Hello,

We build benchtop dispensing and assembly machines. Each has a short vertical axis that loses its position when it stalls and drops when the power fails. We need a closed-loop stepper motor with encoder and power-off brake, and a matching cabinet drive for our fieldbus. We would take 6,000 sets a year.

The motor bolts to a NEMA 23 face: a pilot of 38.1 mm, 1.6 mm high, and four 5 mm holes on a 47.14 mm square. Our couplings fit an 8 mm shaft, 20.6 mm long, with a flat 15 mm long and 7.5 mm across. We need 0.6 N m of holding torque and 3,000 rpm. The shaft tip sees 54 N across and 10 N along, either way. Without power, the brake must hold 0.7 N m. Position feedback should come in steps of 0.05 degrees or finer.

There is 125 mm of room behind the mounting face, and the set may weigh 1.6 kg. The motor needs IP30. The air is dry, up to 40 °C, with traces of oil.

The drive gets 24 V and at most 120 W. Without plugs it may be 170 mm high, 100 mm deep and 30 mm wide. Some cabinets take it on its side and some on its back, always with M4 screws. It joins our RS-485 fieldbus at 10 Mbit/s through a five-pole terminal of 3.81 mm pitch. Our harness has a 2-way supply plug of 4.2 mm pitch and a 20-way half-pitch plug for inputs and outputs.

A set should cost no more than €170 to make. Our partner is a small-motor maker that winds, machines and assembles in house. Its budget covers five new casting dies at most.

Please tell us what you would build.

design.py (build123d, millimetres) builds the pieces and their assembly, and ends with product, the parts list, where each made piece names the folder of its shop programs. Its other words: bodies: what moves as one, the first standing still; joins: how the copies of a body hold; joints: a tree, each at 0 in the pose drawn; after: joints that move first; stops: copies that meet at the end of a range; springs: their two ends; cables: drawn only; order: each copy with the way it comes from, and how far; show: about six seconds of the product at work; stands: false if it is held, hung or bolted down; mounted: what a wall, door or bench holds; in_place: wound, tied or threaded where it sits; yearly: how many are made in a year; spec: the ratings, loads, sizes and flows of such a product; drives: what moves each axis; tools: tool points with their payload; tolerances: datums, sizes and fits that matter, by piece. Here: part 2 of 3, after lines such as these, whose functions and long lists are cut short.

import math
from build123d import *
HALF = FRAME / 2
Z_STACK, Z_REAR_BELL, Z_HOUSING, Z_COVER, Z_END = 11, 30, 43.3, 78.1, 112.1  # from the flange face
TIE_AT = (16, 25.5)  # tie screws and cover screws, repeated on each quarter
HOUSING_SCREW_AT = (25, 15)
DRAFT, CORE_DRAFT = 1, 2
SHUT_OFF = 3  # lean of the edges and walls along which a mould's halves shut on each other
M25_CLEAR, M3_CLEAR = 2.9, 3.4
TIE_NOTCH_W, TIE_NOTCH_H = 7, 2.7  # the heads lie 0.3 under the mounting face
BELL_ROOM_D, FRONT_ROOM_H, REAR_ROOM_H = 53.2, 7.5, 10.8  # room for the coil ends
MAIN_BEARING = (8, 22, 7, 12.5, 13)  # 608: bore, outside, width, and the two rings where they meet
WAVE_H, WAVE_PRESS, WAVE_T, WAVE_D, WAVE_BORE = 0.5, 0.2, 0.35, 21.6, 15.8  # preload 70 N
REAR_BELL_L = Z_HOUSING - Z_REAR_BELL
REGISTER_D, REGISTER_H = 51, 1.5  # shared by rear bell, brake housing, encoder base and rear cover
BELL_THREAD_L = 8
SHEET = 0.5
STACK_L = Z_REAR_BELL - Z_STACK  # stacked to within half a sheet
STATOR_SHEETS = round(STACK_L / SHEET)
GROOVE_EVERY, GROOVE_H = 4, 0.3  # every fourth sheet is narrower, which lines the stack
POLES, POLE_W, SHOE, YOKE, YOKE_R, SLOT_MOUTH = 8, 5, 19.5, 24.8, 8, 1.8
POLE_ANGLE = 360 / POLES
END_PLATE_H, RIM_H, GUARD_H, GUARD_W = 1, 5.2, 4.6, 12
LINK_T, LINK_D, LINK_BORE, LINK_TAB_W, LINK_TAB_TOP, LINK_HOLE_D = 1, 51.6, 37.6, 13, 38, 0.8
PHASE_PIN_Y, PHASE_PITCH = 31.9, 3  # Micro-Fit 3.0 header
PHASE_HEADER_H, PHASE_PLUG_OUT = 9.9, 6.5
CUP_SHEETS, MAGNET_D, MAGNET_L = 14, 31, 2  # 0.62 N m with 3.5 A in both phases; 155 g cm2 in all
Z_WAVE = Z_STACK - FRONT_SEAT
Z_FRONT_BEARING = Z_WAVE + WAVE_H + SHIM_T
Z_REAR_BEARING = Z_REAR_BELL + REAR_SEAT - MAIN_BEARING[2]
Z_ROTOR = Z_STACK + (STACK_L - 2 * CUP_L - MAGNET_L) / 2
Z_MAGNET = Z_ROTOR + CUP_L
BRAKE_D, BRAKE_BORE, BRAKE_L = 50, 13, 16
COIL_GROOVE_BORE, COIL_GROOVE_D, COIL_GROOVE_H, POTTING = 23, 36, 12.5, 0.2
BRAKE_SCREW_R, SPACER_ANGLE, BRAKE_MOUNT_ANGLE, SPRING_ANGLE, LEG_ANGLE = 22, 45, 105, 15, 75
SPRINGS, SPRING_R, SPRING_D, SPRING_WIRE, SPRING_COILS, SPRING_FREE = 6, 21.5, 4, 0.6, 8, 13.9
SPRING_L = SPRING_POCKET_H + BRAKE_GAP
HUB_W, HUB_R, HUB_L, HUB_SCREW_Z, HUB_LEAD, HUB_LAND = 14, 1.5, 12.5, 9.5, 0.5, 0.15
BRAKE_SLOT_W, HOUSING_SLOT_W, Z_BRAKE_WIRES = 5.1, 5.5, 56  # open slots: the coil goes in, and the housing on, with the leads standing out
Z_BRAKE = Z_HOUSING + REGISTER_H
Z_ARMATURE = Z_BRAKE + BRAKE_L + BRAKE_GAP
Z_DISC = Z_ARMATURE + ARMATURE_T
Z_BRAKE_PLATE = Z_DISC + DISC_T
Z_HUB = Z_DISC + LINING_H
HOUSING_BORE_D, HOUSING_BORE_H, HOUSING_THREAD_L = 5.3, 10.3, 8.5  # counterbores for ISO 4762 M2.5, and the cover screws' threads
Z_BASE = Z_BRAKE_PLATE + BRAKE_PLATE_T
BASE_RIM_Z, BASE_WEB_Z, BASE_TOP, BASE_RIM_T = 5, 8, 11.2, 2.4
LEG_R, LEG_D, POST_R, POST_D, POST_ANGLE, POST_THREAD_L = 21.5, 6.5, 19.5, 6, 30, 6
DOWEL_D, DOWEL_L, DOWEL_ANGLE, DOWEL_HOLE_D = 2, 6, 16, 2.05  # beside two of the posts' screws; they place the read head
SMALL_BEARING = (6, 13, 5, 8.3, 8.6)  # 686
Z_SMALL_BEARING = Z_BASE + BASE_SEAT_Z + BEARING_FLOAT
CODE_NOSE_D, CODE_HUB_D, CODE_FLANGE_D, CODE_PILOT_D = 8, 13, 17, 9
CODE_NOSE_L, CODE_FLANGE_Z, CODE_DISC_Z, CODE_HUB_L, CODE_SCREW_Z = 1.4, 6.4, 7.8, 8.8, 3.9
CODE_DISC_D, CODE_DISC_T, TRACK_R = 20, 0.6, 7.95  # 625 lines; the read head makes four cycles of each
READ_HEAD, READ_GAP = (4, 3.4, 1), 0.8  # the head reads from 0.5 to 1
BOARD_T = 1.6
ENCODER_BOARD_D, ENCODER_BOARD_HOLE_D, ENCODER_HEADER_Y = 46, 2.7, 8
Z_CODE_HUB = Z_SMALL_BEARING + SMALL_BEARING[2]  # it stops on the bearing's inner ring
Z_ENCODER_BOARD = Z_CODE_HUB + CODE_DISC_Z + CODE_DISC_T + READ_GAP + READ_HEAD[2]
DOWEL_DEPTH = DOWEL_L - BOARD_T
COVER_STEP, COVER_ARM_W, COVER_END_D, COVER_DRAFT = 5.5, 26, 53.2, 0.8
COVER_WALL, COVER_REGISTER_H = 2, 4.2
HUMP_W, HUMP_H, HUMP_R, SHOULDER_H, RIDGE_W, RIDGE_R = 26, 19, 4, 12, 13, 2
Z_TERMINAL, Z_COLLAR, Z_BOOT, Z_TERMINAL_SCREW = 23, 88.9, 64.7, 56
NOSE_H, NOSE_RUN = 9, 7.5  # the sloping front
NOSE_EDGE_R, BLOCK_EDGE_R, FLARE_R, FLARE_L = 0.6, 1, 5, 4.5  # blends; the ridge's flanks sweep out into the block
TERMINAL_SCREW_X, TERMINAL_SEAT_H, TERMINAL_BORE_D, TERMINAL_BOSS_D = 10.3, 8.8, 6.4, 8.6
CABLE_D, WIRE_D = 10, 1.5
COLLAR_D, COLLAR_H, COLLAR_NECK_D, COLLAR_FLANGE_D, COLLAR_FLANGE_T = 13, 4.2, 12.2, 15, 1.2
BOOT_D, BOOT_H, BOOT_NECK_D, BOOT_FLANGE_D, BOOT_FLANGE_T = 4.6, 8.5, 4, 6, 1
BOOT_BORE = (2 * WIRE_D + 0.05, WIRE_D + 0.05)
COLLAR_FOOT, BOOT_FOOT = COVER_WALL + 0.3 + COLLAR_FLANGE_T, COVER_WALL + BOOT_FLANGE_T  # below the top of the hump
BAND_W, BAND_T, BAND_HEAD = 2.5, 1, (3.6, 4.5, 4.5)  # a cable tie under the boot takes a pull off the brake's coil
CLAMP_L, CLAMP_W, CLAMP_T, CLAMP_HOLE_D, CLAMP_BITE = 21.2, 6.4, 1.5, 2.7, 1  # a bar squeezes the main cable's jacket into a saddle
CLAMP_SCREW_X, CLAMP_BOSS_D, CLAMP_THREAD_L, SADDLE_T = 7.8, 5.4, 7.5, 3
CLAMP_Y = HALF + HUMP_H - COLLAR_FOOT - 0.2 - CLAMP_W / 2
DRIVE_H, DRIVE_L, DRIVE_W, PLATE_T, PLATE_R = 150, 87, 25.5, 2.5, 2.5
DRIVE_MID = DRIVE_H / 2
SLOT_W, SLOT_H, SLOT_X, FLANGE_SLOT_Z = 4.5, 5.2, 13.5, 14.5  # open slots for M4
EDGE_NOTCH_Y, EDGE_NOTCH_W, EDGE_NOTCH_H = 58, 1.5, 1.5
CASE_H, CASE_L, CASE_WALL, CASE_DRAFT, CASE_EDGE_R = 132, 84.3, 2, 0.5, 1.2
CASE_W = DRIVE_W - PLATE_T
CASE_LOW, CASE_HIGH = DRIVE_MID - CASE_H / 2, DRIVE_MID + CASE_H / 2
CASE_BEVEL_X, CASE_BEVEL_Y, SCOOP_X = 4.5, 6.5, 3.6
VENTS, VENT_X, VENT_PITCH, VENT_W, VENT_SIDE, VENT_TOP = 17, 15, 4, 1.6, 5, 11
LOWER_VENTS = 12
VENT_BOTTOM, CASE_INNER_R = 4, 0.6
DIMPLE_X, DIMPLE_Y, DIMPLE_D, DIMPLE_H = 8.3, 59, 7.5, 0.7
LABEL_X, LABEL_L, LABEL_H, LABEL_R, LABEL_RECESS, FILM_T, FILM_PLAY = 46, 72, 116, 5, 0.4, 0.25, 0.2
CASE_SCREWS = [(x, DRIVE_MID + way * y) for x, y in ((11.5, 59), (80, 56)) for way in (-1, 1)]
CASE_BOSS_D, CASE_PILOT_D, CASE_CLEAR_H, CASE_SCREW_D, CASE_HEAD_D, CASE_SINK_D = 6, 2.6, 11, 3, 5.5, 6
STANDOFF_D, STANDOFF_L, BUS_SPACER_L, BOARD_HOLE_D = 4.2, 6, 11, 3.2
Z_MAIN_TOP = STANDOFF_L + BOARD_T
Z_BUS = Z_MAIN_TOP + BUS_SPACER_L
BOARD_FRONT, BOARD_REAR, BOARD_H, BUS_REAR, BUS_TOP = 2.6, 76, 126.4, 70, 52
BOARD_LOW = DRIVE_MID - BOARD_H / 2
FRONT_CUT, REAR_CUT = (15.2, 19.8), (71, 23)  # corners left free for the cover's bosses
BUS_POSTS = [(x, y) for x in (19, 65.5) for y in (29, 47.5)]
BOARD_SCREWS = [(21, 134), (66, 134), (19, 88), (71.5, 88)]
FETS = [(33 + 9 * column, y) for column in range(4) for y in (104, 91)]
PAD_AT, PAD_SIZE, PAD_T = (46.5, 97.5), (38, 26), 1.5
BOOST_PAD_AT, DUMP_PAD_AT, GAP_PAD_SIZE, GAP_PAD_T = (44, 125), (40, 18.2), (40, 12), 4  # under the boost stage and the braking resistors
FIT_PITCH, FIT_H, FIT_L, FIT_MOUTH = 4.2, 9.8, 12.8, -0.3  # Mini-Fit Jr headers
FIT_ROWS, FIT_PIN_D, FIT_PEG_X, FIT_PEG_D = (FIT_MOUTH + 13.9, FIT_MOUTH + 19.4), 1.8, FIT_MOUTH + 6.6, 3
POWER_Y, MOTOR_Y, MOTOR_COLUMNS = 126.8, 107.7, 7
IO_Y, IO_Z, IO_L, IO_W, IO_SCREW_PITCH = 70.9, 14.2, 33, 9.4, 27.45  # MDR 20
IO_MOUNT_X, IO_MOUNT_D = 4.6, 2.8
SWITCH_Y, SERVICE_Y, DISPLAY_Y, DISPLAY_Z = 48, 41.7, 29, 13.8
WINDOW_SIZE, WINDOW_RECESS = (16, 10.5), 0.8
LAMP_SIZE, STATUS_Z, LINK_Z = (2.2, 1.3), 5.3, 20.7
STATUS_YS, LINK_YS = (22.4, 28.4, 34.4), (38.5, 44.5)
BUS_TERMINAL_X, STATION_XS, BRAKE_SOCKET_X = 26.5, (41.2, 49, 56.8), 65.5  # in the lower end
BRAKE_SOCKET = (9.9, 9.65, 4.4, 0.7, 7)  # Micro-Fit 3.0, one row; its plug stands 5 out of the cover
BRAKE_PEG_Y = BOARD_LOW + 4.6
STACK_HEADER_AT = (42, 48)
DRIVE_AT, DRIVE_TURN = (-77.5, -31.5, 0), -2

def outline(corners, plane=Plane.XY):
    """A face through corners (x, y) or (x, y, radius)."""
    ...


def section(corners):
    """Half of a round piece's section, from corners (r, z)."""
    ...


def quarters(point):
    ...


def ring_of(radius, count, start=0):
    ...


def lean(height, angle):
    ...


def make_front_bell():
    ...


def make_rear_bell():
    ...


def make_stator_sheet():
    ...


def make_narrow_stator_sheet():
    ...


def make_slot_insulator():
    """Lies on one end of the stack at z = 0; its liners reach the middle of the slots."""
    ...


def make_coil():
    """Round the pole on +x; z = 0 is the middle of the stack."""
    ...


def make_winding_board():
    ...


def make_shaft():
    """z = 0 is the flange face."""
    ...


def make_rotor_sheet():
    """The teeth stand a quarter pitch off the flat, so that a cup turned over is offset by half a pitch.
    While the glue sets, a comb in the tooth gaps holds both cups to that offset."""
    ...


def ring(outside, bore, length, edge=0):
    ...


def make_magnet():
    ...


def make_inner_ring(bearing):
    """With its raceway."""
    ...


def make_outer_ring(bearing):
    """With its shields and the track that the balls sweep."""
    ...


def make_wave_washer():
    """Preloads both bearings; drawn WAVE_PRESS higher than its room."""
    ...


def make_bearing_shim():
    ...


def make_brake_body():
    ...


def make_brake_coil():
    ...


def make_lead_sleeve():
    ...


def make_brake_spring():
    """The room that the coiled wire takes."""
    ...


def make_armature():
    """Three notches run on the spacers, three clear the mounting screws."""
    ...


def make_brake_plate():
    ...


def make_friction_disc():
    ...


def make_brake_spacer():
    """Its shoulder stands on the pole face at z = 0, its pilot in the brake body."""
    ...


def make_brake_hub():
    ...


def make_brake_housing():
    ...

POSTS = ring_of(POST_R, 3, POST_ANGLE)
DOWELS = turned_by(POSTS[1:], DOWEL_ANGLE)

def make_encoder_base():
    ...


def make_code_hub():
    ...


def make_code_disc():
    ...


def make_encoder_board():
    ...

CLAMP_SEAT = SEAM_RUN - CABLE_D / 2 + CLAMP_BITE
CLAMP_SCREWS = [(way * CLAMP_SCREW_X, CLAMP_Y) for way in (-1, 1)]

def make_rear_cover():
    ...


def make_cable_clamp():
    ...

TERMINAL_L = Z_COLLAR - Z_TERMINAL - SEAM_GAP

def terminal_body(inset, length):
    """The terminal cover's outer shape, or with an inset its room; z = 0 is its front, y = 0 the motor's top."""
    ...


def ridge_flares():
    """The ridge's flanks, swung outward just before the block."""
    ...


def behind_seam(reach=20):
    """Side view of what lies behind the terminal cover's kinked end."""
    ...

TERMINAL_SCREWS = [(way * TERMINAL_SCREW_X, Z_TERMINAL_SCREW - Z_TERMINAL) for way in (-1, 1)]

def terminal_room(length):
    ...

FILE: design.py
def make_terminal_cover():
    with BuildPart() as cover:
        add(terminal_body(0, TERMINAL_L + 1))
        add(ridge_flares())
        nose = cover.edges().filter_by_position(Axis.Z, -1, NOSE_RUN + 1)
        fillet([edge for edge in nose if abs(edge.center().X) > 1 or edge.center().Y > NOSE_H + 1], NOSE_EDGE_R)
        add(terminal_room(TERMINAL_L + 2), mode=Mode.SUBTRACT)
        extrude(behind_seam(), HUMP_W, both=True, mode=Mode.SUBTRACT)
        # sunk screws, whose bores break through the sides
        with BuildSketch(Plane.XZ.offset(-HUMP_H)):
            with Locations(*TERMINAL_SCREWS):
                Circle(TERMINAL_BORE_D / 2 + 0.1)
        extrude(amount=HUMP_H - TERMINAL_SEAT_H, taper=DRAFT, mode=Mode.SUBTRACT)
        with BuildSketch(Plane.XZ.offset(-TERMINAL_SEAT_H)):
            with Locations(*TERMINAL_SCREWS):
                Circle(M25_CLEAR / 2 + 0.05)
        extrude(amount=TERMINAL_SEAT_H, taper=0.6, mode=Mode.SUBTRACT)
        for z, diameter in ((Z_COLLAR, COLLAR_NECK_D), (Z_BOOT, BOOT_NECK_D)):
            with Locations(Location((0, HUMP_H, z - Z_TERMINAL), (90, 0, 0))):
                Hole(diameter / 2, 2 * COVER_WALL)
    return cover.part


def make_cable_collar():
    """z = 0 is the top of the hump; the groove takes the roofs of both covers."""
    bore, sleeve, neck, flange = CABLE_D / 2, COLLAR_D / 2, COLLAR_NECK_D / 2, COLLAR_FLANGE_D / 2
    roof, foot = COLLAR_FLANGE_T - COLLAR_FOOT, -COLLAR_FOOT
    with BuildPart() as collar:
        revolve(section([
            (bore, COLLAR_H), (sleeve, COLLAR_H, 0.6), (sleeve, COLLAR_FLANGE_T, 0.5), (flange, 0.6), (flange, 0), (neck, 0),
            (neck, roof), (flange - 0.5, roof), (flange - 0.5, foot, 0.4), (bore, foot),
        ]), Axis.Z)
    return collar.part


def make_brake_boot():
    """z = 0 is the top of the hump; the two wires pass side by side."""
    sleeve, neck, flange = BOOT_D / 2, BOOT_NECK_D / 2, BOOT_FLANGE_D / 2
    foot = -BOOT_FOOT
    with BuildPart() as boot:
        revolve(section([(0, BOOT_H), (sleeve, BOOT_H, 0.3), (sleeve, 0), (neck, 0), (neck, -COVER_WALL), (flange, -COVER_WALL), (flange, foot, 0.4), (0, foot)]), Axis.Z)
        with BuildSketch():
            SlotOverall(*BOOT_BORE, rotation=90)
        extrude(amount=BOOT_H, both=True, mode=Mode.SUBTRACT)
    return boot.part


# ================================================================ drive case
PLATE_SECTION = [(0, 0), (DRIVE_L, 0, 0.5), (DRIVE_L, DRIVE_W), (DRIVE_L - PLATE_T, DRIVE_W), (DRIVE_L - PLATE_T, PLATE_T, 0.5), (0, PLATE_T)]
PLATE_SLOTS = [(SLOT_X, 0), (DRIVE_L - SLOT_X, DRIVE_H)]


def make_base_plate():
    with BuildPart() as plate:
        extrude(outline(PLATE_SECTION, Plane.XZ), DRIVE_H, (0, 1, 0))
        fillet(plate.edges().filter_by(Axis.Z).group_by(Axis.X)[0], PLATE_R)
        fillet(plate.edges().filter_by(Axis.X).group_by(Axis.Z)[-1], PLATE_R)
        # two slots for mounting flat, two for mounting on the rear flange
        with BuildSketch():
            with Locations(*PLATE_SLOTS):
                SlotOverall(2 * SLOT_H, SLOT_W, rotation=90)
        extrude(amount=PLATE_T, mode=Mode.SUBTRACT)
        with BuildSketch(Plane.YZ.offset(DRIVE_L)):
            with Locations((0, FLANGE_SLOT_Z), (DRIVE_H, FLANGE_SLOT_Z)):
                SlotOverall(2 * SLOT_H, SLOT_W)
            with Locations(*[(DRIVE_MID + way * EDGE_NOTCH_Y, DRIVE_W) for way in (-1, 1)]):
                Rectangle(EDGE_NOTCH_W, 2 * EDGE_NOTCH_H)
        extrude(amount=-PLATE_T, mode=Mode.SUBTRACT)
        with Locations(*BUS_POSTS, *BOARD_SCREWS):
            Hole(STANDOFF_D / 2)
        with Locations(*[Location(at, (180, 0, 0)) for at in [(x, y, 0) for x, y in CASE_SCREWS]]):
            CounterSinkHole(M3_CLEAR / 2, CASE_SINK_D / 2, PLATE_T, 90)
    return plate.part


def case_plan(wall=0):
    """The cover seen from its side; the bevelled front corners are thicker, to back the scoops."""
    bevel = 1.3 * wall
    low = [(wall, CASE_LOW + CASE_BEVEL_Y + bevel + 0.6 * wall, 3 - wall), (CASE_BEVEL_X + 1.7 * wall, CASE_LOW + wall, 3 - wall), (CASE_L - wall, CASE_LOW + wall, 3 - wall)]
    return low + [(x, DRIVE_H - y, r) for x, y, r in reversed(low)]


def vent_backing(end, inward, depth):
    """Section (y, z) of an end wall's inner side, which leans in from the floor of its vents to the roof"""
    floor, roof = DRIVE_W - depth, DRIVE_W - CASE_WALL
    foot = CASE_WALL + lean(floor - PLATE_T, CASE_DRAFT + 0.05)
    corners = [(0, floor - 1), (foot - lean(1, SHUT_OFF), floor - 1), (foot + lean(roof - floor, SHUT_OFF), roof, CASE_INNER_R), (2 * CASE_WALL, roof), (2 * CASE_WALL, DRIVE_W), (0, DRIVE_W)]
    return outline([(end + inward * y, *rest) for y, *rest in corners], Plane.YZ)


def case_room():
    depth = CASE_W - CASE_WALL
    with BuildPart() as room:
        extrude(outline(case_plan(CASE_WALL), Plane.XY.offset(PLATE_T)), depth, taper=CASE_DRAFT + 0.05)
        fillet(room.edges().group_by(Axis.Z)[-1], CASE_INNER_R)
        for backing in (vent_backing(CASE_HIGH, -1, VENT_TOP), vent_backing(CASE_LOW, 1, VENT_BOTTOM)):
            extrude(backing, CASE_L, (1, 0, 0), mode=Mode.SUBTRACT)
        with BuildSketch(Plane.XY.offset(PLATE_T + depth)):
            with Locations(*CASE_SCREWS):
                Circle(CASE_BOSS_D / 2)
        extrude(amount=-depth, taper=CASE_DRAFT + 0.05, mode=Mode.SUBTRACT)
        # each boss has a clearance hole, then the pilot for its screw
        for diameter, start, end in ((M3_CLEAR, 0, CASE_CLEAR_H), (CASE_PILOT_D, CASE_CLEAR_H, depth - 0.5)):
            with BuildSketch(Plane.XY.offset(PLATE_T + start)):
                with Locations(*CASE_SCREWS):
                    Circle(diameter / 2)
            extrude(amount=end - start, taper=CASE_DRAFT + 0.05)
    return room.part


def front_openings():
    """Windows of the front, as (y, z) on Plane.YZ."""
    low, fit = Z_MAIN_TOP - 0.3, FIT_H + 1.1
    bottom, top = MOTOR_Y - MOTOR_COLUMNS * FIT_PITCH / 2 - 1.1, POWER_Y + FIT_PITCH / 2 + 1.1
    stand = (Align.CENTER, Align.MIN)
    with BuildSketch(Plane.YZ) as front:
        with Locations(((bottom + top) / 2, low)):
            Rectangle(top - bottom, fit, align=stand)
        with Locations((POWER_Y - 0.2, low), (MOTOR_Y, low)):
            Rectangle(6.8, fit + 4.3, align=stand)  # room for the plugs' latches
        with Locations((IO_Y, IO_Z)):
            Rectangle(IO_L + 1, IO_W + 0.6)
        with Locations((SWITCH_Y, Z_BUS + 0.5)):
            Rectangle(4.2, 7.8, align=(Align.CENTER, Align.MAX))
        with Locations((SERVICE_Y, Z_BUS + 0.5)):
            Rectangle(8.6, 5.6, align=(Align.CENTER, Align.MAX))
        with Locations((DISPLAY_Y, DISPLAY_Z)):
            Rectangle(WINDOW_SIZE[0] - 3, WINDOW_SIZE[1] - 3)
        with Locations(*[(y, STATUS_Z) for y in STATUS_YS], *[(y, LINK_Z) for y in LINK_YS]):
            Rectangle(*LAMP_SIZE)
    return front.sketch


def lower_openings():
    """Windows of the lower end, as (x, z) on Plane.XZ"""
    with BuildSketch(Plane.XZ.offset(-CASE_LOW)) as lower:
        with Locations((BUS_TERMINAL_X, Z_BUS + 0.4)):
            Rectangle(21, 12.2, align=(Align.CENTER, Align.MAX))  # passes the body of an MC 1,5/5-ST-3,81 plug
        with Locations(*[(x, Z_BUS - 3.7) for x in STATION_XS]):
            Circle(2.5)
        with Locations((BRAKE_SOCKET_X, Z_MAIN_TOP - 0.5)):
            Rectangle(9, 9.5, align=(Align.CENTER, Align.MIN))  # passes the brake plug and its latch
    return lower.sketch


def make_drive_cover():
    """Lies as on the base plate: its rim is at z = PLATE_T."""
    side = Plane.XY.offset(DRIVE_W)
    with BuildPart() as cover:
        extrude(outline(case_plan(), Plane.XY.offset(PLATE_T)), CASE_W, taper=CASE_DRAFT + 0.05)
        fillet(cover.edges().group_by(Axis.Z)[-1], CASE_EDGE_R)
        add(case_room(), mode=Mode.SUBTRACT)
        # the bevelled corners are rounded off toward the plate
        with BuildSketch(Plane.YZ):
            with Locations((DRIVE_MID, PLATE_T + CASE_BEVEL_Y / 2)):
                Rectangle(DRIVE_H, CASE_BEVEL_Y)
            with Locations((DRIVE_MID, PLATE_T - 0.2)):
                RectangleRounded(CASE_H, 2 * CASE_W, CASE_BEVEL_Y + 1, align=(Align.CENTER, Align.MIN), mode=Mode.SUBTRACT)
        extrude(amount=SCOOP_X, mode=Mode.SUBTRACT)
        # vents round both end edges
        for y, count, depth in ((CASE_HIGH, VENTS, VENT_TOP), (CASE_LOW, LOWER_VENTS, VENT_BOTTOM)):
            with BuildSketch(side):
                with Locations(*[(VENT_X + VENT_PITCH * k, y) for k in range(count)]):
                    SlotOverall(2 * VENT_SIDE, VENT_W + 0.1, rotation=90)
            extrude(amount=-depth, taper=DRAFT, mode=Mode.SUBTRACT)
        # label recess and corner dimples
        with BuildSketch(side):
            with Locations((LABEL_X, DRIVE_MID)):
                RectangleRounded(LABEL_L, LABEL_H, LABEL_R)
        extrude(amount=-LABEL_RECESS, taper=5, mode=Mode.SUBTRACT)
        with BuildSketch(side):
            with Locations((DIMPLE_X, DRIVE_MID - DIMPLE_Y), (DIMPLE_X, DRIVE_MID + DIMPLE_Y)):
                Circle(DIMPLE_D / 2)
        extrude(amount=-DIMPLE_H, taper=20, mode=Mode.SUBTRACT)
        # sockets, switches, display and lamps
        extrude(front_openings(), CASE_WALL + 0.6, mode=Mode.SUBTRACT)
        with BuildSketch(Plane.YZ):
            with Locations((DISPLAY_Y, DISPLAY_Z)):
                Rectangle(*WINDOW_SIZE)
        extrude(amount=WINDOW_RECESS, mode=Mode.SUBTRACT)
        extrude(lower_openings(), -CASE_WALL - 0.6, mode=Mode.SUBTRACT)
    return cover.part


def film(length, width, radius, thickness=FILM_T):
    with BuildPart() as sheet:
        with BuildSketch():
            RectangleRounded(length, width, radius)
        extrude(amount=thickness)
    return sheet.part


LABEL_SIZE = (LABEL_L - 2 * FILM_PLAY, LABEL_H - 2 * FILM_PLAY, LABEL_R - FILM_PLAY)
WINDOW_FILM_SIZE = (WINDOW_SIZE[0] - 2 * FILM_PLAY, WINDOW_SIZE[1] - 2 * FILM_PLAY, 0.5)
PAD_OUTLINE, GAP_PAD_OUTLINE = (*PAD_SIZE, 1), (*GAP_PAD_SIZE, 1)


def make_label():
    return film(*LABEL_SIZE)


def make_display_window():
    return film(*WINDOW_FILM_SIZE)


def make_thermal_pad():
    """The transistors sink 0.3 into it."""
    return film(*PAD_OUTLINE, PAD_T)


def make_gap_pad():
    """The main board's underside squeezes it by 0.5."""
    return film(*GAP_PAD_OUTLINE, GAP_PAD_T)


# ================================================================ drive boards
def lower_board_edge():
    x, y = FRONT_CUT
    return [(BOARD_FRONT, y, 0.5), (x, y, 1), (x, BOARD_LOW, 0.5)]


def main_board_plan():
    x, y = REAR_CUT
    low = [*lower_board_edge(), (x, BOARD_LOW, 0.5), (x, y, 1), (BOARD_REAR, y, 0.5)]
    return low + [(x, DRIVE_H - y, r) for x, y, r in reversed(low)]


def bus_board_plan():
    return [*lower_board_edge(), (BUS_REAR, BOARD_LOW, 1), (BUS_REAR, BUS_TOP, 1), (BOARD_FRONT, BUS_TOP, 0.5)]


def bare_board(corners, holes):
    with BuildPart() as board:
        extrude(outline(corners), BOARD_T)
        with Locations(*holes):
            Hole(BOARD_HOLE_D / 2)
    return board.part


def make_main_board():
    """With the holes for the sockets' pins, pegs and screws."""
    columns = [MOTOR_Y + FIT_PITCH * (k - (MOTOR_COLUMNS - 1) / 2) for k in range(MOTOR_COLUMNS)] + [POWER_Y]
    with BuildPart() as board:
        add(bare_board(main_board_plan(), BUS_POSTS + BOARD_SCREWS))
        with Locations(*[(x, y) for x in FIT_ROWS for y in columns]):
            Hole(FIT_PIN_D / 2)
        with Locations(*[(FIT_PEG_X, y) for y in (columns[0], *columns[-2:])], (BRAKE_SOCKET_X, BRAKE_PEG_Y)):
            Hole(FIT_PEG_D / 2)
        with Locations(*[(IO_FLANGE_X + IO_MOUNT_X, IO_Y + way * IO_SCREW_PITCH / 2) for way in (-1, 1)]):
            Hole(IO_MOUNT_D / 2)
    return board.part


def make_bus_board():
    return bare_board(bus_board_plan(), BUS_POSTS)


# ================================================================ bought parts, to their catalogue sizes
STANDING = (Align.CENTER, Align.CENTER, Align.MIN)
FROM_FRONT = (Align.MIN, Align.CENTER, Align.MIN)
PAN_HEADS = {2.5: (5, 2.1), 3: (5.6, 2.4)}  # ISO 7045


def shank(diameter, length):
    r = diameter / 2
    return [(r, 0.12 * diameter - length), (r - 0.12 * diameter, -length), (0, -length)]


def cross_recess(diameter, top):
    with BuildPart() as recess:
        for turn in (0, 90):
            arm = [(-0.52 * diameter, top), (0.52 * diameter, top), (0.15 * diameter, top - 0.55 * diameter), (-0.15 * diameter, top - 0.55 * diameter)]
            extrude(outline(arm, Plane.XZ.rotated((0, 0, turn))), 0.12 * diameter, both=True)
    return recess.part


def make_pan_screw(diameter, length):
    across, height = PAN_HEADS[diameter]
    with BuildPart() as screw:
        with BuildSketch(Plane.XZ):
            with BuildLine():
                Polyline((across / 2, 0.45 * height), (across / 2, 0), (diameter / 2, 0), *shank(diameter, length), (0, height), (0.2 * across, height))
                ThreePointArc((0.2 * across, height), (0.39 * across, 0.83 * height), (across / 2, 0.45 * height))
            make_face()
        revolve(axis=Axis.Z)
        add(cross_recess(diameter, height), mode=Mode.SUBTRACT)
    return screw.part


def make_cap_screw(length):
    """ISO 4762 M2.5"""
    with BuildPart() as screw:
        revolve(section([(0, 2.5), (2.05, 2.5), (2.25, 2.3), (2.25, 0), (1.25, 0), *shank(2.5, length)]), Axis.Z)
        with BuildSketch(Plane.XY.offset(2.5)):
            RegularPolygon(1, 6, major_radius=False)
        extrude(amount=-1.35, mode=Mode.SUBTRACT)
    return screw.part


def make_set_screw(length):
    """ISO 4026 M3"""
    with BuildPart() as screw:
        revolve(section([(0, 0), (1.5, 0), *shank(3, length)]), Axis.Z)
        with BuildSketch():
            RegularPolygon(0.75, 6, major_radius=False)
        extrude(amount=-1.2, mode=Mode.SUBTRACT)
    return screw.part


CASE_SCREW_L, SPACER_STUD_L = 20, 5


def make_case_screw():
    head = (CASE_HEAD_D - CASE_SCREW_D) / 2
    with BuildPart() as screw:
        revolve(section([(0, 0), (CASE_HEAD_D / 2, 0), (CASE_SCREW_D / 2, -head), *shank(CASE_SCREW_D, CASE_SCREW_L)]), Axis.Z)
        add(cross_recess(CASE_SCREW_D, 0), mode=Mode.SUBTRACT)
    return screw.part


def make_cable_tie(bundle):
    """Drawn tight round a bundle of this section and cut off at its head, which points to +x; it hangs below z = 0."""
    with BuildPart() as tie:
        with BuildSketch():
            add(bundle)
            offset(amount=BAND_T)
            add(bundle, mode=Mode.SUBTRACT)
        extrude(amount=-BAND_W)
        with Locations((bundle.bounding_box().max.X + BAND_T / 4, 0)):
            Box(*BAND_HEAD, align=(Align.MIN, Align.CENTER, Align.MAX))
    return tie.part


def make_standoff():
    return ring(STANDOFF_D, 3, STANDOFF_L)


def make_bus_spacer():
    with BuildPart() as spacer:
        with BuildSketch():
            RegularPolygon(5 / 2, 6, major_radius=False)
        extrude(amount=BUS_SPACER_L)
        revolve(section([(0, 0), (1.5, 0), *shank(3, SPACER_STUD_L)]), Axis.Z)
        with Locations((0, 0, BUS_SPACER_L)):
            Hole(3 / 2, 7)
    return spacer.part


def make_fit_header(columns):
    """Mini-Fit Jr right-angle header, mouth toward -x at x = 0."""
    rows = [FIT_H / 2 + 0.1 + way * FIT_PITCH / 2 for way in (-1, 1)]
    ways = [(FIT_PITCH * (k - (columns - 1) / 2), z) for k in range(columns) for z in rows]
    with BuildPart() as header:
        Box(FIT_L, columns * FIT_PITCH + 1.2, FIT_H, align=FROM_FRONT)
        with BuildSketch(Plane.YZ):
            with Locations(*ways):
                RectangleRounded(3.7, 3.7, 0.4)
        extrude(amount=10, mode=Mode.SUBTRACT)
        with BuildSketch(Plane.YZ.offset(10)):
            with Locations(*ways):
                Rectangle(1.1, 1.1)
        extrude(amount=-7)
        extrude(outline([(0.6, FIT_H), (3.4, FIT_H + 1.6), (4.2, FIT_H + 1.6), (4.2, FIT_H)], Plane.XZ), 1.8, both=True)  # catch for the latch
        with Locations((0, -columns * FIT_PITCH / 2 - 0.6, rows[0])):
            Box(10, 0.7, 0.8, align=(Align.MIN, Align.CENTER, Align.CENTER))  # rib that marks the first way
    return header.part


def make_motor_plug():
    """Mini-Fit Jr receptacle, 14 ways; the cable enters at x = 0."""
    with BuildPart() as plug:
        Box(10, MOTOR_COLUMNS * FIT_PITCH + 1.2, FIT_H, align=(Align.MIN, Align.CENTER, Align.CENTER))
        with BuildSketch(Plane.YZ.offset(10)):
            with GridLocations(FIT_PITCH, FIT_PITCH, MOTOR_COLUMNS, 2):
                RectangleRounded(3.5, 3.5, 0.4)
                Rectangle(1.6, 1.6, mode=Mode.SUBTRACT)
        extrude(amount=9.6)
        top = FIT_H / 2
        latch = [(6, top), (6, top + 2), (1, top + 3), (1, top + 4), (16, top + 3), (16, top + 0.6), (14.5, top + 0.6), (14.5, top + 2), (8, top + 2), (8, top)]
        extrude(outline(latch, Plane.XZ), 2.5, both=True)
    return plug.part


def make_brake_plug():
    """Micro-Fit 3.0 receptacle, 2 ways; the wires enter at z = 0."""
    with BuildPart() as plug:
        Box(4.4, 6.85, 7.6, align=STANDING)
        with BuildSketch(Plane.XY.offset(7.6)):
            with GridLocations(0, PHASE_PITCH, 1, 2):
                RectangleRounded(2.5, 2.5, 0.3)
                Rectangle(1.1, 1.1, mode=Mode.SUBTRACT)
        extrude(amount=6.4)
        latch = [(2.2, 5), (3.8, 5), (4.6, 0.8), (5.6, 0.8), (4.6, 12.5), (2.8, 12.5), (2.8, 11.3), (3.8, 11.3), (3.8, 6.5), (2.2, 6.5)]
        extrude(outline(latch, Plane.XZ), 1.7, both=True)
    return plug.part


def make_dowel():
    """ISO 2338"""
    with BuildPart() as pin:
        Cylinder(DOWEL_D / 2, DOWEL_L, align=STANDING)
        chamfer(pin.edges().filter_by(GeomType.CIRCLE), 0.2)
    return pin.part


IO_FLANGE_X, IO_SHELL_L = 1.5, 4.8
IO_SHELL = [(-8.3, -3.2, 1.2), (8.3, -3.2, 1.2), (7.2, 3.2, 1.2), (-7.2, 3.2, 1.2)]
IO_INSERT = [(-7.6, -2.6, 0.7), (7.6, -2.6, 0.7), (6.7, 2.6, 0.7), (-6.7, 2.6, 0.7)]


def make_io_socket():
    """MDR 20 right-angle socket: die-cast frame with shell and latch posts; x = 0 is its flange, z = 0 its middle."""
    with BuildPart() as socket:
        Box(1.5, IO_L, IO_W, align=(Align.MIN, Align.CENTER, Align.CENTER))
        with Locations((1.5, 0, Z_MAIN_TOP - IO_Z)):
            Box(10.5, IO_L, IO_Z - Z_MAIN_TOP + IO_W / 2, align=FROM_FRONT)
        extrude(outline(IO_SHELL, Plane.YZ), -IO_SHELL_L)
        extrude(outline(IO_INSERT, Plane.YZ), -IO_SHELL_L, mode=Mode.SUBTRACT)
        with BuildSketch(Plane.YZ):
            with GridLocations(21, 0, 2, 1):
                RectangleRounded(1.6, 6.4, 0.4)
        extrude(amount=-4)
        with BuildSketch(Plane.YZ.offset(-4)):
            with GridLocations(21, 0, 2, 1):
                Rectangle(2, 3)
        extrude(amount=2, mode=Mode.SUBTRACT)
        with BuildSketch(Plane.YZ):
            with GridLocations(IO_SCREW_PITCH, 0, 2, 1):
                Circle(1.35)
        extrude(amount=7, mode=Mode.SUBTRACT)
    return socket.part


def make_io_insert():
    with BuildPart() as insert:
        extrude(outline(IO_INSERT, Plane.YZ), 0.3 - IO_SHELL_L)
        with BuildSketch(Plane.YZ.offset(-IO_SHELL_L)):
            Rectangle(13, 1.8)
            with GridLocations(1.27, 0, 10, 1):
                Rectangle(0.6, 2.8)  # slots of the contacts
        extrude(amount=4, mode=Mode.SUBTRACT)
    return insert.part


def make_socket(length, width, height, wall, depth):
    """A shrouded right-angle header, mouth toward -x at x = 0, with a keyway in its roof."""
    with BuildPart() as socket:
        Box(length, width, height, align=FROM_FRONT)
        with Locations((0, 0, wall)):
            Box(depth, width - 2 * wall, height - 2 * wall, align=FROM_FRONT, mode=Mode.SUBTRACT)
            Box(depth / 2, width - 4 * wall, height, align=FROM_FRONT, mode=Mode.SUBTRACT)
    return socket.part


def make_service_socket():
    """JST PH, three pins on a pitch of 2."""
    with BuildPart() as socket:
        add(make_socket(7.6, 7.9, 4.8, 0.7, 5))
        with BuildSketch(Plane.YZ.offset(5)):
            with Locations((0, 1.7)), GridLocations(2, 0, 3, 1):
                Rectangle(0.5, 0.5)
        extrude(amount=-3.4)
    return socket.part


def make_block(length, width, height, align=STANDING):
    with BuildPart() as block:
        Box(length, width, height, align=align)
        chamfer(block.edges().group_by(Axis.Z)[-1], 0.2)
    return block.part


def make_piano_switch():
    with BuildPart() as switch:
        Box(9, 3.8, 7, align=FROM_FRONT)
        with Locations((0, 0.6, 3.2)):
            Box(1.6, 1.4, 1.6, align=(Align.MAX, Align.CENTER, Align.CENTER))
    return switch.part


def make_station_switch():
    with BuildPart() as switch:
        Box(4, 7.2, 7.4, align=FROM_FRONT)
        with BuildSketch(Plane.YZ):
            with Locations((0, 3.7)):
                Circle(2.2)
                Circle(1.9, mode=Mode.SUBTRACT)
                Rectangle(0.7, 2.8)
        extrude(amount=0.8, mode=Mode.SUBTRACT)
    return switch.part


PHASE_PLUG, PLUG_GRIP = (6.85, 6.4), 0.04


def make_phase_header():
    """Micro-Fit 3.0 upright header, 2 x 2; the origin lies between its four pins."""
    with BuildPart() as header:
        with Locations((0, -0.25, 0)):
            Box(9.65, 7.4, PHASE_HEADER_H, align=STANDING)
        with Locations((0, -0.25, 2.4)):
            Box(*PHASE_PLUG, PHASE_HEADER_H, align=STANDING, mode=Mode.SUBTRACT)
        with Locations((0, 4.1, PHASE_HEADER_H - 2)):
            Box(1.4, 1.4, 2)
    return header.part


def make_phase_plug():
    with BuildPart() as plug:
        with Locations((0, -0.25, 2.4)):
            Box(PHASE_PLUG[0] + PLUG_GRIP, PHASE_PLUG[1], PHASE_HEADER_H - 2.4, align=STANDING)
        with Locations((0, 0, PHASE_HEADER_H)):
            Box(PHASE_PLUG[0], 8.3, PHASE_PLUG_OUT, align=STANDING)
    return plug.part


ENCODER_HEADER = (4.1, 13.25, 4.25, 0.6, 3)  # JST GH, 8 ways
ENCODER_PLUG_L = 5.7


def make_encoder_plug():
    _, width, height, wall, depth = ENCODER_HEADER
    with BuildPart() as plug:
        with Locations((depth - ENCODER_PLUG_L, 0, wall)):
            Box(ENCODER_PLUG_L, width - 2 * wall + PLUG_GRIP, height - 2 * wall, align=FROM_FRONT)
    return plug.part


FET_H = 2.3


def make_transistor():
    """DPAK; its legs point to -x."""
    with BuildPart() as transistor:
        with Locations((0.2, 0, 0)):
            Box(6.1, 6.5, FET_H, align=STANDING)
        with Locations((3.5, 0, 0)):
            Box(1.2, 5.3, 0.5, align=STANDING)
        with Locations((-4.2, -2.28, 0), (-4.2, 2.28, 0)):
            Box(3, 0.8, 0.5, align=STANDING)
    return transistor.part


# ================================================================ places
MOTOR = Plane(origin=(0, 0, HALF), x_dir=(-1, 0, 0), z_dir=(0, 1, 0)).location
DRIVE = Pos(DRIVE_AT) * Rot(Z=DRIVE_TURN) * Plane.YZ.location
OVER = Rot(X=180)
UPRIGHT = Rot(X=-90)


def motor(z, x=0, y=0):
    return MOTOR * Pos(x, y, z)


def drive(x, y, z):
    return DRIVE * Pos(x, y, z)


def spot(place):
    return [round(v, 3) for v in place.position]


def way(frame, *direction):
    return [round(v, 5) for v in (frame * Pos(direction)).position - frame.position]


def names(piece, count):
    return [f"{piece}-{k + 1}" for k in range(count)]


def thread(diameter, start, end, male=False):
    return {"male": male, "d": diameter, "pitch": {2.5: 0.45, 3: 0.5}[diameter], "from": list(start), "to": list(end)}


def threads_along_z(diameter, points, start, end):
    return [thread(diameter, (x, y, start), (x, y, end)) for x, y in points]


MOTOR_PLUG_AT, BRAKE_PLUG_AT = (-120, 155, 110.5), (-146, 140, 60)
Z_LINK = Z_REAR_BELL + RIM_H
Z_PHASE_PLUG_END = Z_LINK + LINK_T + PHASE_HEADER_H + PHASE_PLUG_OUT
HUMP_TOP = HALF + HUMP_H
CABLE_END = CLAMP_Y - CLAMP_W / 2 - 2  # where the jacket ends

if __name__ == "__main__":
    wide_sheet, narrow_sheet, rotor_sheet = make_stator_sheet(), make_narrow_stator_sheet(), make_rotor_sheet()
    insulator, coil, spring, spacer = make_slot_insulator(), make_coil(), make_brake_spring(), make_brake_spacer()
    inner_ring, outer_ring = make_inner_ring(MAIN_BEARING), make_outer_ring(MAIN_BEARING)
    long_screw, housing_screw, mount_screw = make_pan_screw(3, 35), make_cap_screw(30), make_cap_screw(20)
    plate_screw, base_screw, short_screw = make_pan_screw(2.5, 16), make_pan_screw(2.5, 14), make_pan_screw(2.5, 6)
    set_screw, terminal_screw, board_screw, case_screw = make_set_screw(4), make_pan_screw(2.5, 12), make_pan_screw(3, 6), make_case_screw()
    dowel, clamp_screw, gap_pad = make_dowel(), make_pan_screw(2.5, 8), make_gap_pad()

    standoff, bus_spacer, transistor, station_switch = make_standoff(), make_bus_spacer(), make_transistor(), make_station_switch()
    encoder_header_place = motor(Z_ENCODER_BOARD + BOARD_T, 0, ENCODER_HEADER_Y + ENCODER_HEADER[0]) * Rot(Z=-90)
    phase_header_place = motor(Z_LINK + LINK_T, 0, PHASE_PIN_Y + PHASE_PITCH / 2)

    assembly = Compound(children=[
        motor(0) * make_front_bell(),  # Front bell-1
        *[motor(Z_STACK + k * SHEET) * narrow_sheet for k in range(0, STATOR_SHEETS, GROOVE_EVERY)],  # Narrow stator sheet
        *[motor(Z_STACK + k * SHEET) * wide_sheet for k in range(STATOR_SHEETS) if k % GROOVE_EVERY],  # Stator sheet
        motor(Z_STACK) * OVER * insulator,  # Slot insulator-1
        motor(Z_REAR_BELL) * insulator,  # Slot insulator-2
        *[motor(Z_STACK + STACK_L / 2) * Rot(Z=POLE_ANGLE * k) * coil for k in range(POLES)],  # Coil
        motor(Z_LINK) * make_winding_board(),  # Winding board-1
        phase_header_place * make_phase_header(),  # Phase header-1
        phase_header_place * make_phase_plug(),  # Phase plug-1
        motor(Z_REAR_BELL) * make_rear_bell(),  # Rear bell-1
        *[motor(TIE_NOTCH_H, x, y) * OVER * long_screw for x, y in quarters(TIE_AT)],  # Tie screw
        motor(0) * make_shaft(),  # Shaft-1
        *[motor(Z_ROTOR + (k + 1) * SHEET) * OVER * rotor_sheet for k in range(CUP_SHEETS)],  # Rotor sheet
        motor(Z_MAGNET) * make_magnet(),  # Ring magnet-1
        *[motor(Z_MAGNET + MAGNET_L + k * SHEET) * rotor_sheet for k in range(CUP_SHEETS)],  # Rotor sheet
        *[motor(z) * inner_ring for z in (Z_FRONT_BEARING, Z_REAR_BEARING)],  # Bearing inner ring
        *[motor(z) * outer_ring for z in (Z_FRONT_BEARING, Z_REAR_BEARING)],  # Bearing outer ring
        motor(Z_WAVE - WAVE_PRESS) * make_wave_washer(),  # Wave washer-1
        motor(Z_WAVE + WAVE_H) * make_bearing_shim(),  # Bearing shim-1
        motor(Z_BRAKE) * make_brake_body(),  # Brake body-1
        motor(Z_BRAKE + BRAKE_L - COIL_GROOVE_H) * make_brake_coil(),  # Brake coil-1
        *[motor(Z_ARMATURE - SPRING_L, x, y) * spring for x, y in ring_of(SPRING_R, SPRINGS, SPRING_ANGLE)],  # Brake spring
        *[motor(Z_BRAKE + BRAKE_L, x, y) * spacer for x, y in ring_of(BRAKE_SCREW_R, 3, SPACER_ANGLE)],  # Brake spacer
        motor(Z_ARMATURE) * make_armature(),  # Armature-1
        motor(Z_DISC) * make_friction_disc(),  # Friction disc-1
        motor(Z_BRAKE_PLATE) * make_brake_plate(),  # Brake plate-1
        *[motor(Z_BASE, x, y) * plate_screw for x, y in ring_of(BRAKE_SCREW_R, 3, SPACER_ANGLE)],  # Brake plate screw
        *[motor(Z_BRAKE + BRAKE_L, x, y) * mount_screw for x, y in ring_of(BRAKE_SCREW_R, 3, BRAKE_MOUNT_ANGLE)],  # Brake mounting screw
        motor(Z_HUB) * make_brake_hub(),  # Brake hub-1
        *[motor(Z_HUB + HUB_SCREW_Z) * Rot(Z=angle) * Pos(HUB_W / 2, 0) * Rot(Y=90) * set_screw for angle in (0, 90)],  # Hub set screw
        motor(Z_HOUSING) * make_brake_housing(),  # Brake housing-1
        *[motor(Z_COVER - HOUSING_BORE_H, x, y) * housing_screw for x, y in quarters(HOUSING_SCREW_AT)],  # Housing screw
        motor(Z_BRAKE_WIRES, 0, COIL_GROOVE_D / 2) * UPRIGHT * make_lead_sleeve(),  # Lead sleeve-1
        motor(Z_BASE) * make_encoder_base(),  # Encoder base-1
        *[motor(Z_BASE + BASE_TOP, x, y) * base_screw for x, y in ring_of(LEG_R, 3, LEG_ANGLE)],  # Encoder base screw
        *[motor(Z_ENCODER_BOARD - DOWEL_DEPTH, x, y) * dowel for x, y in DOWELS],  # Encoder dowel
        motor(Z_SMALL_BEARING) * make_inner_ring(SMALL_BEARING),  # Encoder bearing inner ring-1
        motor(Z_SMALL_BEARING) * make_outer_ring(SMALL_BEARING),  # Encoder bearing outer ring-1
        motor(Z_CODE_HUB) * make_code_hub(),  # Code hub-1
        motor(Z_CODE_HUB + CODE_DISC_Z) * make_code_disc(),  # Code disc-1
        motor(Z_CODE_HUB + CODE_SCREW_Z, CODE_HUB_D / 2) * Rot(Y=90) * set_screw,  # Code hub set screw-1
        motor(Z_ENCODER_BOARD) * make_encoder_board(),  # Encoder board-1
        motor(Z_ENCODER_BOARD, 0, -TRACK_R) * OVER * make_block(*READ_HEAD),  # Read head-1
        encoder_header_place * make_socket(*ENCODER_HEADER),  # Encoder header-1
        encoder_header_place * make_encoder_plug(),  # Encoder plug-1
        *[motor(Z_ENCODER_BOARD + BOARD_T, x, y) * short_screw for x, y in POSTS],  # Encoder board screw
        motor(Z_COVER) * make_rear_cover(),  # Rear cover-1
        *[motor(Z_END - COVER_STEP, x, y) * long_screw for x, y in quarters(TIE_AT)],  # Rear cover screw
        motor(Z_TERMINAL, 0, HALF) * make_terminal_cover(),  # Terminal cover-1
        *[motor(Z_TERMINAL + z, x, HALF + TERMINAL_SEAT_H) * UPRIGHT * terminal_screw for x, z in TERMINAL_SCREWS],  # Terminal cover screw
        motor(Z_COLLAR, 0, HUMP_TOP) * UPRIGHT * make_cable_collar(),  # Cable collar-1
        motor(Z_BOOT, 0, HUMP_TOP) * UPRIGHT * make_brake_boot(),  # Brake boot-1
        motor(Z_COVER + CLAMP_SEAT - CLAMP_T, 0, CLAMP_Y) * make_cable_clamp(),  # Cable clamp-1
        *[motor(Z_COVER + CLAMP_SEAT - CLAMP_T, x, y) * OVER * clamp_screw for x, y in CLAMP_SCREWS],  # Cable clamp screw
        motor(Z_BOOT, 0, HUMP_TOP - BOOT_FOOT) * UPRIGHT * Rot(Z=-90) * make_cable_tie(SlotOverall(*BOOT_BORE)),  # Brake wire tie-1
        Pos(MOTOR_PLUG_AT) * Rot(Z=180) * Rot(X=90) * make_motor_plug(),  # Motor plug-1
        Pos(BRAKE_PLUG_AT) * OVER * make_brake_plug(),  # Brake plug-1
        DRIVE * make_base_plate(),  # Base plate-1
        *[drive(x, y, 0) * standoff for x, y in BUS_POSTS + BOARD_SCREWS],  # Standoff
        drive(*PAD_AT, PLATE_T) * make_thermal_pad(),  # Thermal pad-1
        *[drive(x, y, PLATE_T) * gap_pad for x, y in (BOOST_PAD_AT, DUMP_PAD_AT)],  # Gap pad
        drive(0, 0, STANDOFF_L) * make_main_board(),  # Main board-1
        *[drive(x, y, STANDOFF_L) * Rot(Z=90) * OVER * transistor for x, y in FETS],  # Bridge transistor
        drive(FIT_MOUTH, POWER_Y, Z_MAIN_TOP) * make_fit_header(1),  # Supply header-1
        drive(FIT_MOUTH, MOTOR_Y, Z_MAIN_TOP) * make_fit_header(MOTOR_COLUMNS),  # Motor header-1
        drive(IO_FLANGE_X, IO_Y, IO_Z) * make_io_socket(),  # IO socket-1
        drive(IO_FLANGE_X, IO_Y, IO_Z) * make_io_insert(),  # IO socket insert-1
        drive(BRAKE_SOCKET_X, BOARD_LOW, Z_MAIN_TOP) * Rot(Z=90) * make_socket(*BRAKE_SOCKET),  # Brake socket-1
        drive(*STACK_HEADER_AT, Z_MAIN_TOP) * make_block(10, 4, 4.5),  # Stacking socket-1
        *[drive(x, y, Z_MAIN_TOP) * board_screw for x, y in BOARD_SCREWS],  # Board screw
        *[drive(x, y, Z_MAIN_TOP) * bus_spacer for x, y in BUS_POSTS],  # Bus spacer
        drive(0, 0, Z_BUS) * make_bus_board(),  # Bus board-1
        drive(*STACK_HEADER_AT, Z_BUS) * OVER * make_block(10, 4, BUS_SPACER_L - 4.5),  # Stacking header-1
        drive(1.8, SWITCH_Y, Z_BUS) * OVER * make_piano_switch(),  # Terminator switch-1
        drive(0.3, SERVICE_Y, Z_BUS) * OVER * make_service_socket(),  # Service socket-1
        drive(BOARD_FRONT, DISPLAY_Y, Z_BUS) * OVER * make_block(6, 13, 9.6, FROM_FRONT),  # Display-1
        drive(BUS_TERMINAL_X, BOARD_LOW, Z_BUS) * Rot(Z=90) * OVER * make_socket(9.2, 20.45, 7.25, 0.9, 7),  # Bus terminal-1
        *[drive(x, BOARD_LOW, Z_BUS) * Rot(Z=90) * OVER * station_switch for x in STATION_XS],  # Station switch
        *[drive(x, y, Z_BUS + BOARD_T) * board_screw for x, y in BUS_POSTS],  # Board screw
        DRIVE * make_drive_cover(),  # Drive cover-1
        *[drive(x, y, (CASE_SINK_D - CASE_HEAD_D) / 2) * OVER * case_screw for x, y in CASE_SCREWS],  # Case screw
        drive(LABEL_X, DRIVE_MID, DRIVE_W - LABEL_RECESS) * make_label(),  # Label-1
        drive(WINDOW_RECESS - FILM_T, DISPLAY_Y, DISPLAY_Z) * Plane.YZ.location * make_display_window(),  # Display window-1
    ])

# ================================================================ the product
PAINT, CASE_COLOUR, WHITE = "#38393b paint", "#3c3d3f plastic", "#ecebe6 plastic"


def made(folder, material, finish, **more):
    return {"folder": folder, "material": material, "finish": finish, **more}


def bought(name, material, finish, grams, **more):
    return {"bought": name, "material": material, "finish": finish, "grams": grams, **more}


def held_length(radius, length, band):
    """Between a piece's faces at z = 0 and z = length."""
    return {"datums": [[radius, 0, 0]], "features": [{"at": [radius, 0, length], "place": band}]}


def put(copies, direction, travel):
    return {"put": [copies] if isinstance(copies, str) else copies, "from": direction, "travel": travel}


FRONT, REAR, UP, DOWN = [0, -1, 0], [0, 1, 0], [0, 0, 1], [0, 0, -1]
OUT, IN, AHEAD = way(DRIVE, 0, 0, 1), way(DRIVE, 0, 0, -1), way(DRIVE, -1, 0, 0)
STACK = [f"Stator sheet-{k - k // GROOVE_EVERY}" if k % GROOVE_EVERY else f"Narrow stator sheet-{k // GROOVE_EVERY + 1}" for k in range(STATOR_SHEETS)]
CUPS = names("Rotor sheet", 2 * CUP_SHEETS)
FRONT_CUP, REAR_CUP = CUPS[:CUP_SHEETS], CUPS[CUP_SHEETS:]
ROTOR = [*FRONT_CUP, "Ring magnet-1", *REAR_CUP]
MAIN_PARTS = ["Supply header-1", "Motor header-1", "IO socket-1", "Brake socket-1", "Stacking socket-1"]
BUS_PARTS = ["Stacking header-1", "Terminator switch-1", "Service socket-1", "Display-1", "Bus terminal-1", *names("Station switch", 3)]
TRANSISTORS = names("Bridge transistor", len(FETS))
PADS = ["Thermal pad-1", *names("Gap pad", 2)]


def phase_lead(x, row):
    """From the phase plug, past the brake wires, into the main cable."""
    y = PHASE_PIN_Y + row * PHASE_PITCH
    return {"d": 1.3, "finish": "red plastic" if x > 0 else "blue plastic", "through": [
        ["frame", spot(motor(Z_PHASE_PLUG_END, x, y)), REAR], ["frame", spot(motor(Z_COLLAR - 8, x, y - 2.3 - 1.4 * row)), REAR],
        ["frame", spot(motor(Z_COLLAR - 0.4 - 2.4 * row, x, CABLE_END)), UP]]}


def brake_wire(side):
    """From the brake's coil through housing and boot, over the main cable to its plug."""
    shift = side * WIRE_D / 2
    inside = [(Z_BRAKE_WIRES, COIL_GROOVE_D / 2 - POTTING), (Z_BRAKE_WIRES, HALF - 1), (Z_BOOT, CABLE_END + 1), (Z_BOOT, HUMP_TOP + BOOT_H)]
    outside = [((0, 70.5, 99), (0, 0.75, 0.65)), ((0, 82, 108), (-0.1, 0.65, 0.75)), ((-6, 88, 116.5), (-0.7, 0.5, 0.5)), ((-27, 100, 122.3), (-0.9, 0.45, 0.1)),
               ((-92, 128, 122.2), (-0.93, 0.35, -0.08)), ((-146, 140, 90), (0, 0, -1)), (BRAKE_PLUG_AT, (0, 0, -1))]
    return {"d": WIRE_D, "finish": "black rubber", "through": [
        *[["frame", spot(motor(z + shift, 0, y)), UP] for z, y in inside],
        *[["frame", [x, y + shift, z], list(heading)] for (x, y, z), heading in outside]]}


product = {
    "name": "Closed-loop stepper set: 56 mm brake motor and fieldbus drive",
    "yearly": 6000,
    "pieces": {
        # The front bell is painted all over but for its turned mounting face
        "Front bell": made("front_bell", "aluminium A380", "aluminium", inside=PAINT),
        "Narrow stator sheet": made("narrow_stator_sheet", "electrical steel M400-50A", PAINT),
        "Stator sheet": made("stator_sheet", "electrical steel M400-50A", PAINT),
        "Slot insulator": made("slot_insulator", "PA6-GF30", WHITE),
        "Coil": bought("enamelled copper wire 0.5 mm, class B, 24 turns", "copper", "copper", 2.8),
        "Winding board": made("winding_board", "FR4", "green plastic"),
        "Phase header": bought("Micro-Fit 3.0 header 43045-0412, 5 A", "PA6", "black plastic", 0.9),
        "Phase plug": bought("Micro-Fit 3.0 plug 43025-0400, 5 A", "PA6", "black plastic", 0.8),
        "Rear bell": made("rear_bell", "aluminium A380", PAINT, threads=[
            *threads_along_z(3, quarters(TIE_AT), 0, REAR_BELL_L),
            *threads_along_z(2.5, quarters(HOUSING_SCREW_AT), REAR_BELL_L, REAR_BELL_L - BELL_THREAD_L),
            *threads_along_z(2.5, ring_of(BRAKE_SCREW_R, 3, BRAKE_MOUNT_ANGLE), REAR_BELL_L + REGISTER_H, REAR_ROOM_H)]),
        "Tie screw": {"bought": "ISO7045 M3x35", "finish": "zinc steel"},
        "Shaft": made("shaft", "stainless steel 303", "stainless steel"),
        "Rotor sheet": made("rotor_sheet", "electrical steel M400-50A", "steel"),
        "Ring magnet": bought("ring magnet NdFeB N38SH 31 x 10.1 x 2, magnetised axially", "neodymium", "nickel", 10.1),
        "Bearing inner ring": {"bought": "BEARING 608"},
        "Bearing outer ring": {"bought": "BEARING 608"},
        "Wave washer": bought("wave washer for a 22 bore, 21.6 x 15.8 x 0.35, free 0.9, 70 N at 0.5", "spring steel", "blackened steel", 0.5, flexible=True),
        "Bearing shim": bought("shim ring DIN 988 16 x 22 x 0.3", "steel", "steel", 0.4),
        "Brake body": made("brake_body", "mild steel S235", "zinc steel"),
        "Brake coil": bought("self-bonded brake coil 24 V 6.6 W, 1390 turns of 0.18 mm, 87 ohm, taped", "copper", "copper", 29),
        "Brake spring": made("brake_spring", "spring steel", "steel"),
        "Brake spacer": made("brake_spacer", "stainless steel 303", "stainless steel"),
        "Armature": made("armature", "steel DC01", "nickel"),
        "Friction disc": made("friction_disc", "bakelite", "#5b4632 plastic"),
        "Brake plate": made("brake_plate", "steel DC01", "nickel"),
        "Brake plate screw": {"bought": "ISO7045 M2.5x16"},
        "Brake mounting screw": {"bought": "ISO4762 M2.5x20"},
        "Brake hub": made("brake_hub", "sintered steel", "blackened steel"),
        "Hub set screw": {"bought": "ISO4026 M3x4"},
        "Brake housing": made("brake_housing", "aluminium 6063-T6", "#3f4042 paint"),
        "Housing screw": {"bought": "ISO4762 M2.5x30"},
        "Lead sleeve": bought("varnished glass-fibre sleeving 5 x 3.5, class F", "glass fibre", WHITE, 0.1),
        "Encoder base": made("encoder_base", "aluminium A380", "aluminium"),
        "Encoder base screw": {"bought": "ISO7045 M2.5x14"},
        "Encoder dowel": {"bought": "ISO2338 2x6"},
        "Encoder bearing inner ring": {"bought": "BEARING 686"},
        "Encoder bearing outer ring": {"bought": "BEARING 686"},
        "Code hub": made("code_hub", "aluminium 6061-T6", "aluminium"),
        "Code disc": bought("reflective code disc 20 x 9 x 0.6, 625 lines and index", "glass", "chrome", 0.4),
        "Code hub set screw": {"bought": "ISO4026 M3x4"},
        "Encoder board": made("encoder_board", "FR4", "green plastic"),
        "Read head": bought("reflective three-channel encoder chip, 318 lines an inch, fourfold interpolation, 5 V, to 115 C", "epoxy", "black plastic", 0.05),
        "Encoder header": bought("JST GH header SM08B-GHS-TB", "PA6", WHITE, 0.3),
        "Encoder plug": bought("JST GH plug GHR-08V-S", "PA6", WHITE, 0.2),
        "Encoder board screw": {"bought": "ISO7045 M2.5x6"},
        "Rear cover": made("rear_cover", "aluminium A380", "#343537 paint", threads=threads_along_z(2.5, CLAMP_SCREWS, CLAMP_SEAT, CLAMP_SEAT + CLAMP_THREAD_L)),
        "Rear cover screw": {"bought": "ISO7045 M3x35", "finish": "blackened steel"},
        "Terminal cover": made("terminal_cover", "PBT-GF30", "#343537 plastic"),
        "Terminal cover screw": {"bought": "ISO7045 M2.5x12", "finish": "zinc steel"},
        "Cable collar": made("cable_collar", "rubber NBR", "#262627 rubber"),
        "Brake boot": made("brake_boot", "silicone", "#262627 rubber"),
        "Cable clamp": made("cable_clamp", "structural steel S355", "zinc steel"),
        "Cable clamp screw": {"bought": "ISO7045 M2.5x8"},
        "Brake wire tie": bought("cable tie 2.5 x 71, heat-stabilised, 80 N", "PA6", "black plastic", 0.1),
        "Motor plug": bought("Mini-Fit Jr plug 5557-14R, 7 A", "PA6", WHITE, 6),
        "Brake plug": bought("Micro-Fit 3.0 plug 43645-0200, 5 A", "PA6", "black plastic", 0.5),
        "Base plate": made("base_plate", "aluminium 6063-T6", "#38393b paint"),
        "Standoff": {"bought": "STANDOFF M3x6"},
        "Thermal pad": made("thermal_pad", "silicone", "#7f9fc0 rubber"),
        "Gap pad": made("gap_pad", "silicone", "#7f9fc0 rubber"),
        "Main board": made("main_board", "FR4", "green plastic"),
        "Bridge transistor": bought("MOSFET IRFR3410, 100 V 31 A, DPAK", "epoxy", "black plastic", 0.33),
        "Supply header": bought("Mini-Fit Jr header 5569-02A, 9 A", "PA6", WHITE, 1.4),
        "Motor header": bought("Mini-Fit Jr header 5569-14A, 7 A", "PA6", WHITE, 8),
        "IO socket": bought("MDR socket 10220-52A2, 20 ways", "zinc", "nickel", 8),
        "IO socket insert": bought("MDR socket 10220-52A2, 20 ways", "PBT-GF30", "black plastic", 1),
        "Brake socket": bought("Micro-Fit 3.0 header 43650-0200, 5 A", "PA6", "black plastic", 0.6),
        "Stacking socket": bought("pin socket 2 x 5, pitch 2", "PA6", "black plastic", 0.4),
        "Board screw": {"bought": "ISO7045 M3x6"},
        "Bus spacer": bought("hexagon spacer M3 x 11, male and female", "brass C360", "brass", 1.8, threads=[
            thread(3, (0, 0, 0), (0, 0, -SPACER_STUD_L), True), thread(3, (0, 0, BUS_SPACER_L), (0, 0, BUS_SPACER_L - 7))]),
        "Bus board": made("bus_board", "FR4", "green plastic"),
        "Stacking header": bought("stacking pin header 2 x 5, pitch 2", "PA6", "black plastic", 0.6),
        "Terminator switch": bought("piano DIP switch, one pole", "PA6", "black plastic", 0.4),
        "Service socket": bought("JST PH header S3B-PH-K", "PA6", WHITE, 0.3),
        "Display": bought("seven-segment LED display 7.6 mm, right-angle, red", "epoxy", "black plastic", 0.9),
        "Bus terminal": bought("terminal header MC 1,5/5-G-3,81", "PA6", "green plastic", 1.5),
        "Station switch": bought("decimal rotary code switch 7 mm, right-angle", "PA6", "blue plastic", 0.5),
        "Drive cover": made("drive_cover", "PC-ABS V0", CASE_COLOUR),
        "Case screw": bought("countersunk thread-forming screw for plastics 3 x 20", "steel", "blackened steel", 0.9, threads=[
            {"male": True, "d": CASE_SCREW_D, "pitch": -1.3, "from": [0, 0, -1.5], "to": [0, 0, -CASE_SCREW_L]}]),
        "Label": made("label", "PET", "#222223 plastic"),
        "Display window": made("display_window", "PC", "#343537 plastic"),  # smoked, so that only lit segments show
    },
    "bodies": {
        "frame": ["Front bell-1"],
        # The friction disc turns with the rotor, but floats along its square hub
        "rotor": ["Shaft-1", *ROTOR, *names("Bearing inner ring", 2), "Encoder bearing inner ring-1", "Brake hub-1", *names("Hub set screw", 2),
                  "Friction disc-1", "Code hub-1", "Code disc-1", "Code hub set screw-1"],
        "armature": ["Armature-1"],
    },
    # Every screw of the motor is set with threadlocker, which is not listed as a join
    "joins": [
        *[[a, b, "glue"] for stack in (STACK, FRONT_CUP, REAR_CUP) for a, b in zip(stack, stack[1:])],  # bonding varnish
        *[[copy, "Winding board-1", "solder"] for copy in [*names("Coil", POLES), "Phase header-1"]],
        *[[copy, "Shaft-1", "glue"] for copy in ROTOR],
        *[[copy, "Shaft-1", "press"] for copy in [*names("Bearing inner ring", 2), "Encoder bearing inner ring-1"]],  # k5 seats, drawn at nominal size
        *[[copy, "Brake body-1", "glue"] for copy in ("Brake coil-1", "Lead sleeve-1")],  # potted
        *[[copy, "Encoder base-1", "press"] for copy in names("Encoder dowel", 2)],  # m6 in H7, drawn at nominal size
        ["Code disc-1", "Code hub-1", "glue"],
        *[[copy, "Encoder board-1", "solder"] for copy in ("Read head-1", "Encoder header-1")],
        ["Phase plug-1", "Phase header-1", "press"],  # it latches
        ["Encoder plug-1", "Encoder header-1", "press"],  # it latches
        ["Brake boot-1", "Terminal cover-1", "snap"],
        *[[copy, "Base plate-1", "press"] for copy in names("Standoff", 8)],  # self-clinching; their knurled heads are left out
        *[[copy, "Main board-1", "solder"] for copy in MAIN_PARTS + TRANSISTORS],
        *[[copy, "Bus board-1", "solder"] for copy in BUS_PARTS],
        *[[copy, "Base plate-1", "glue"] for copy in PADS],  # they stick by their own tack
        ["Label-1", "Drive cover-1", "glue"],
        ["Display window-1", "Drive cover-1", "glue"],
    ],
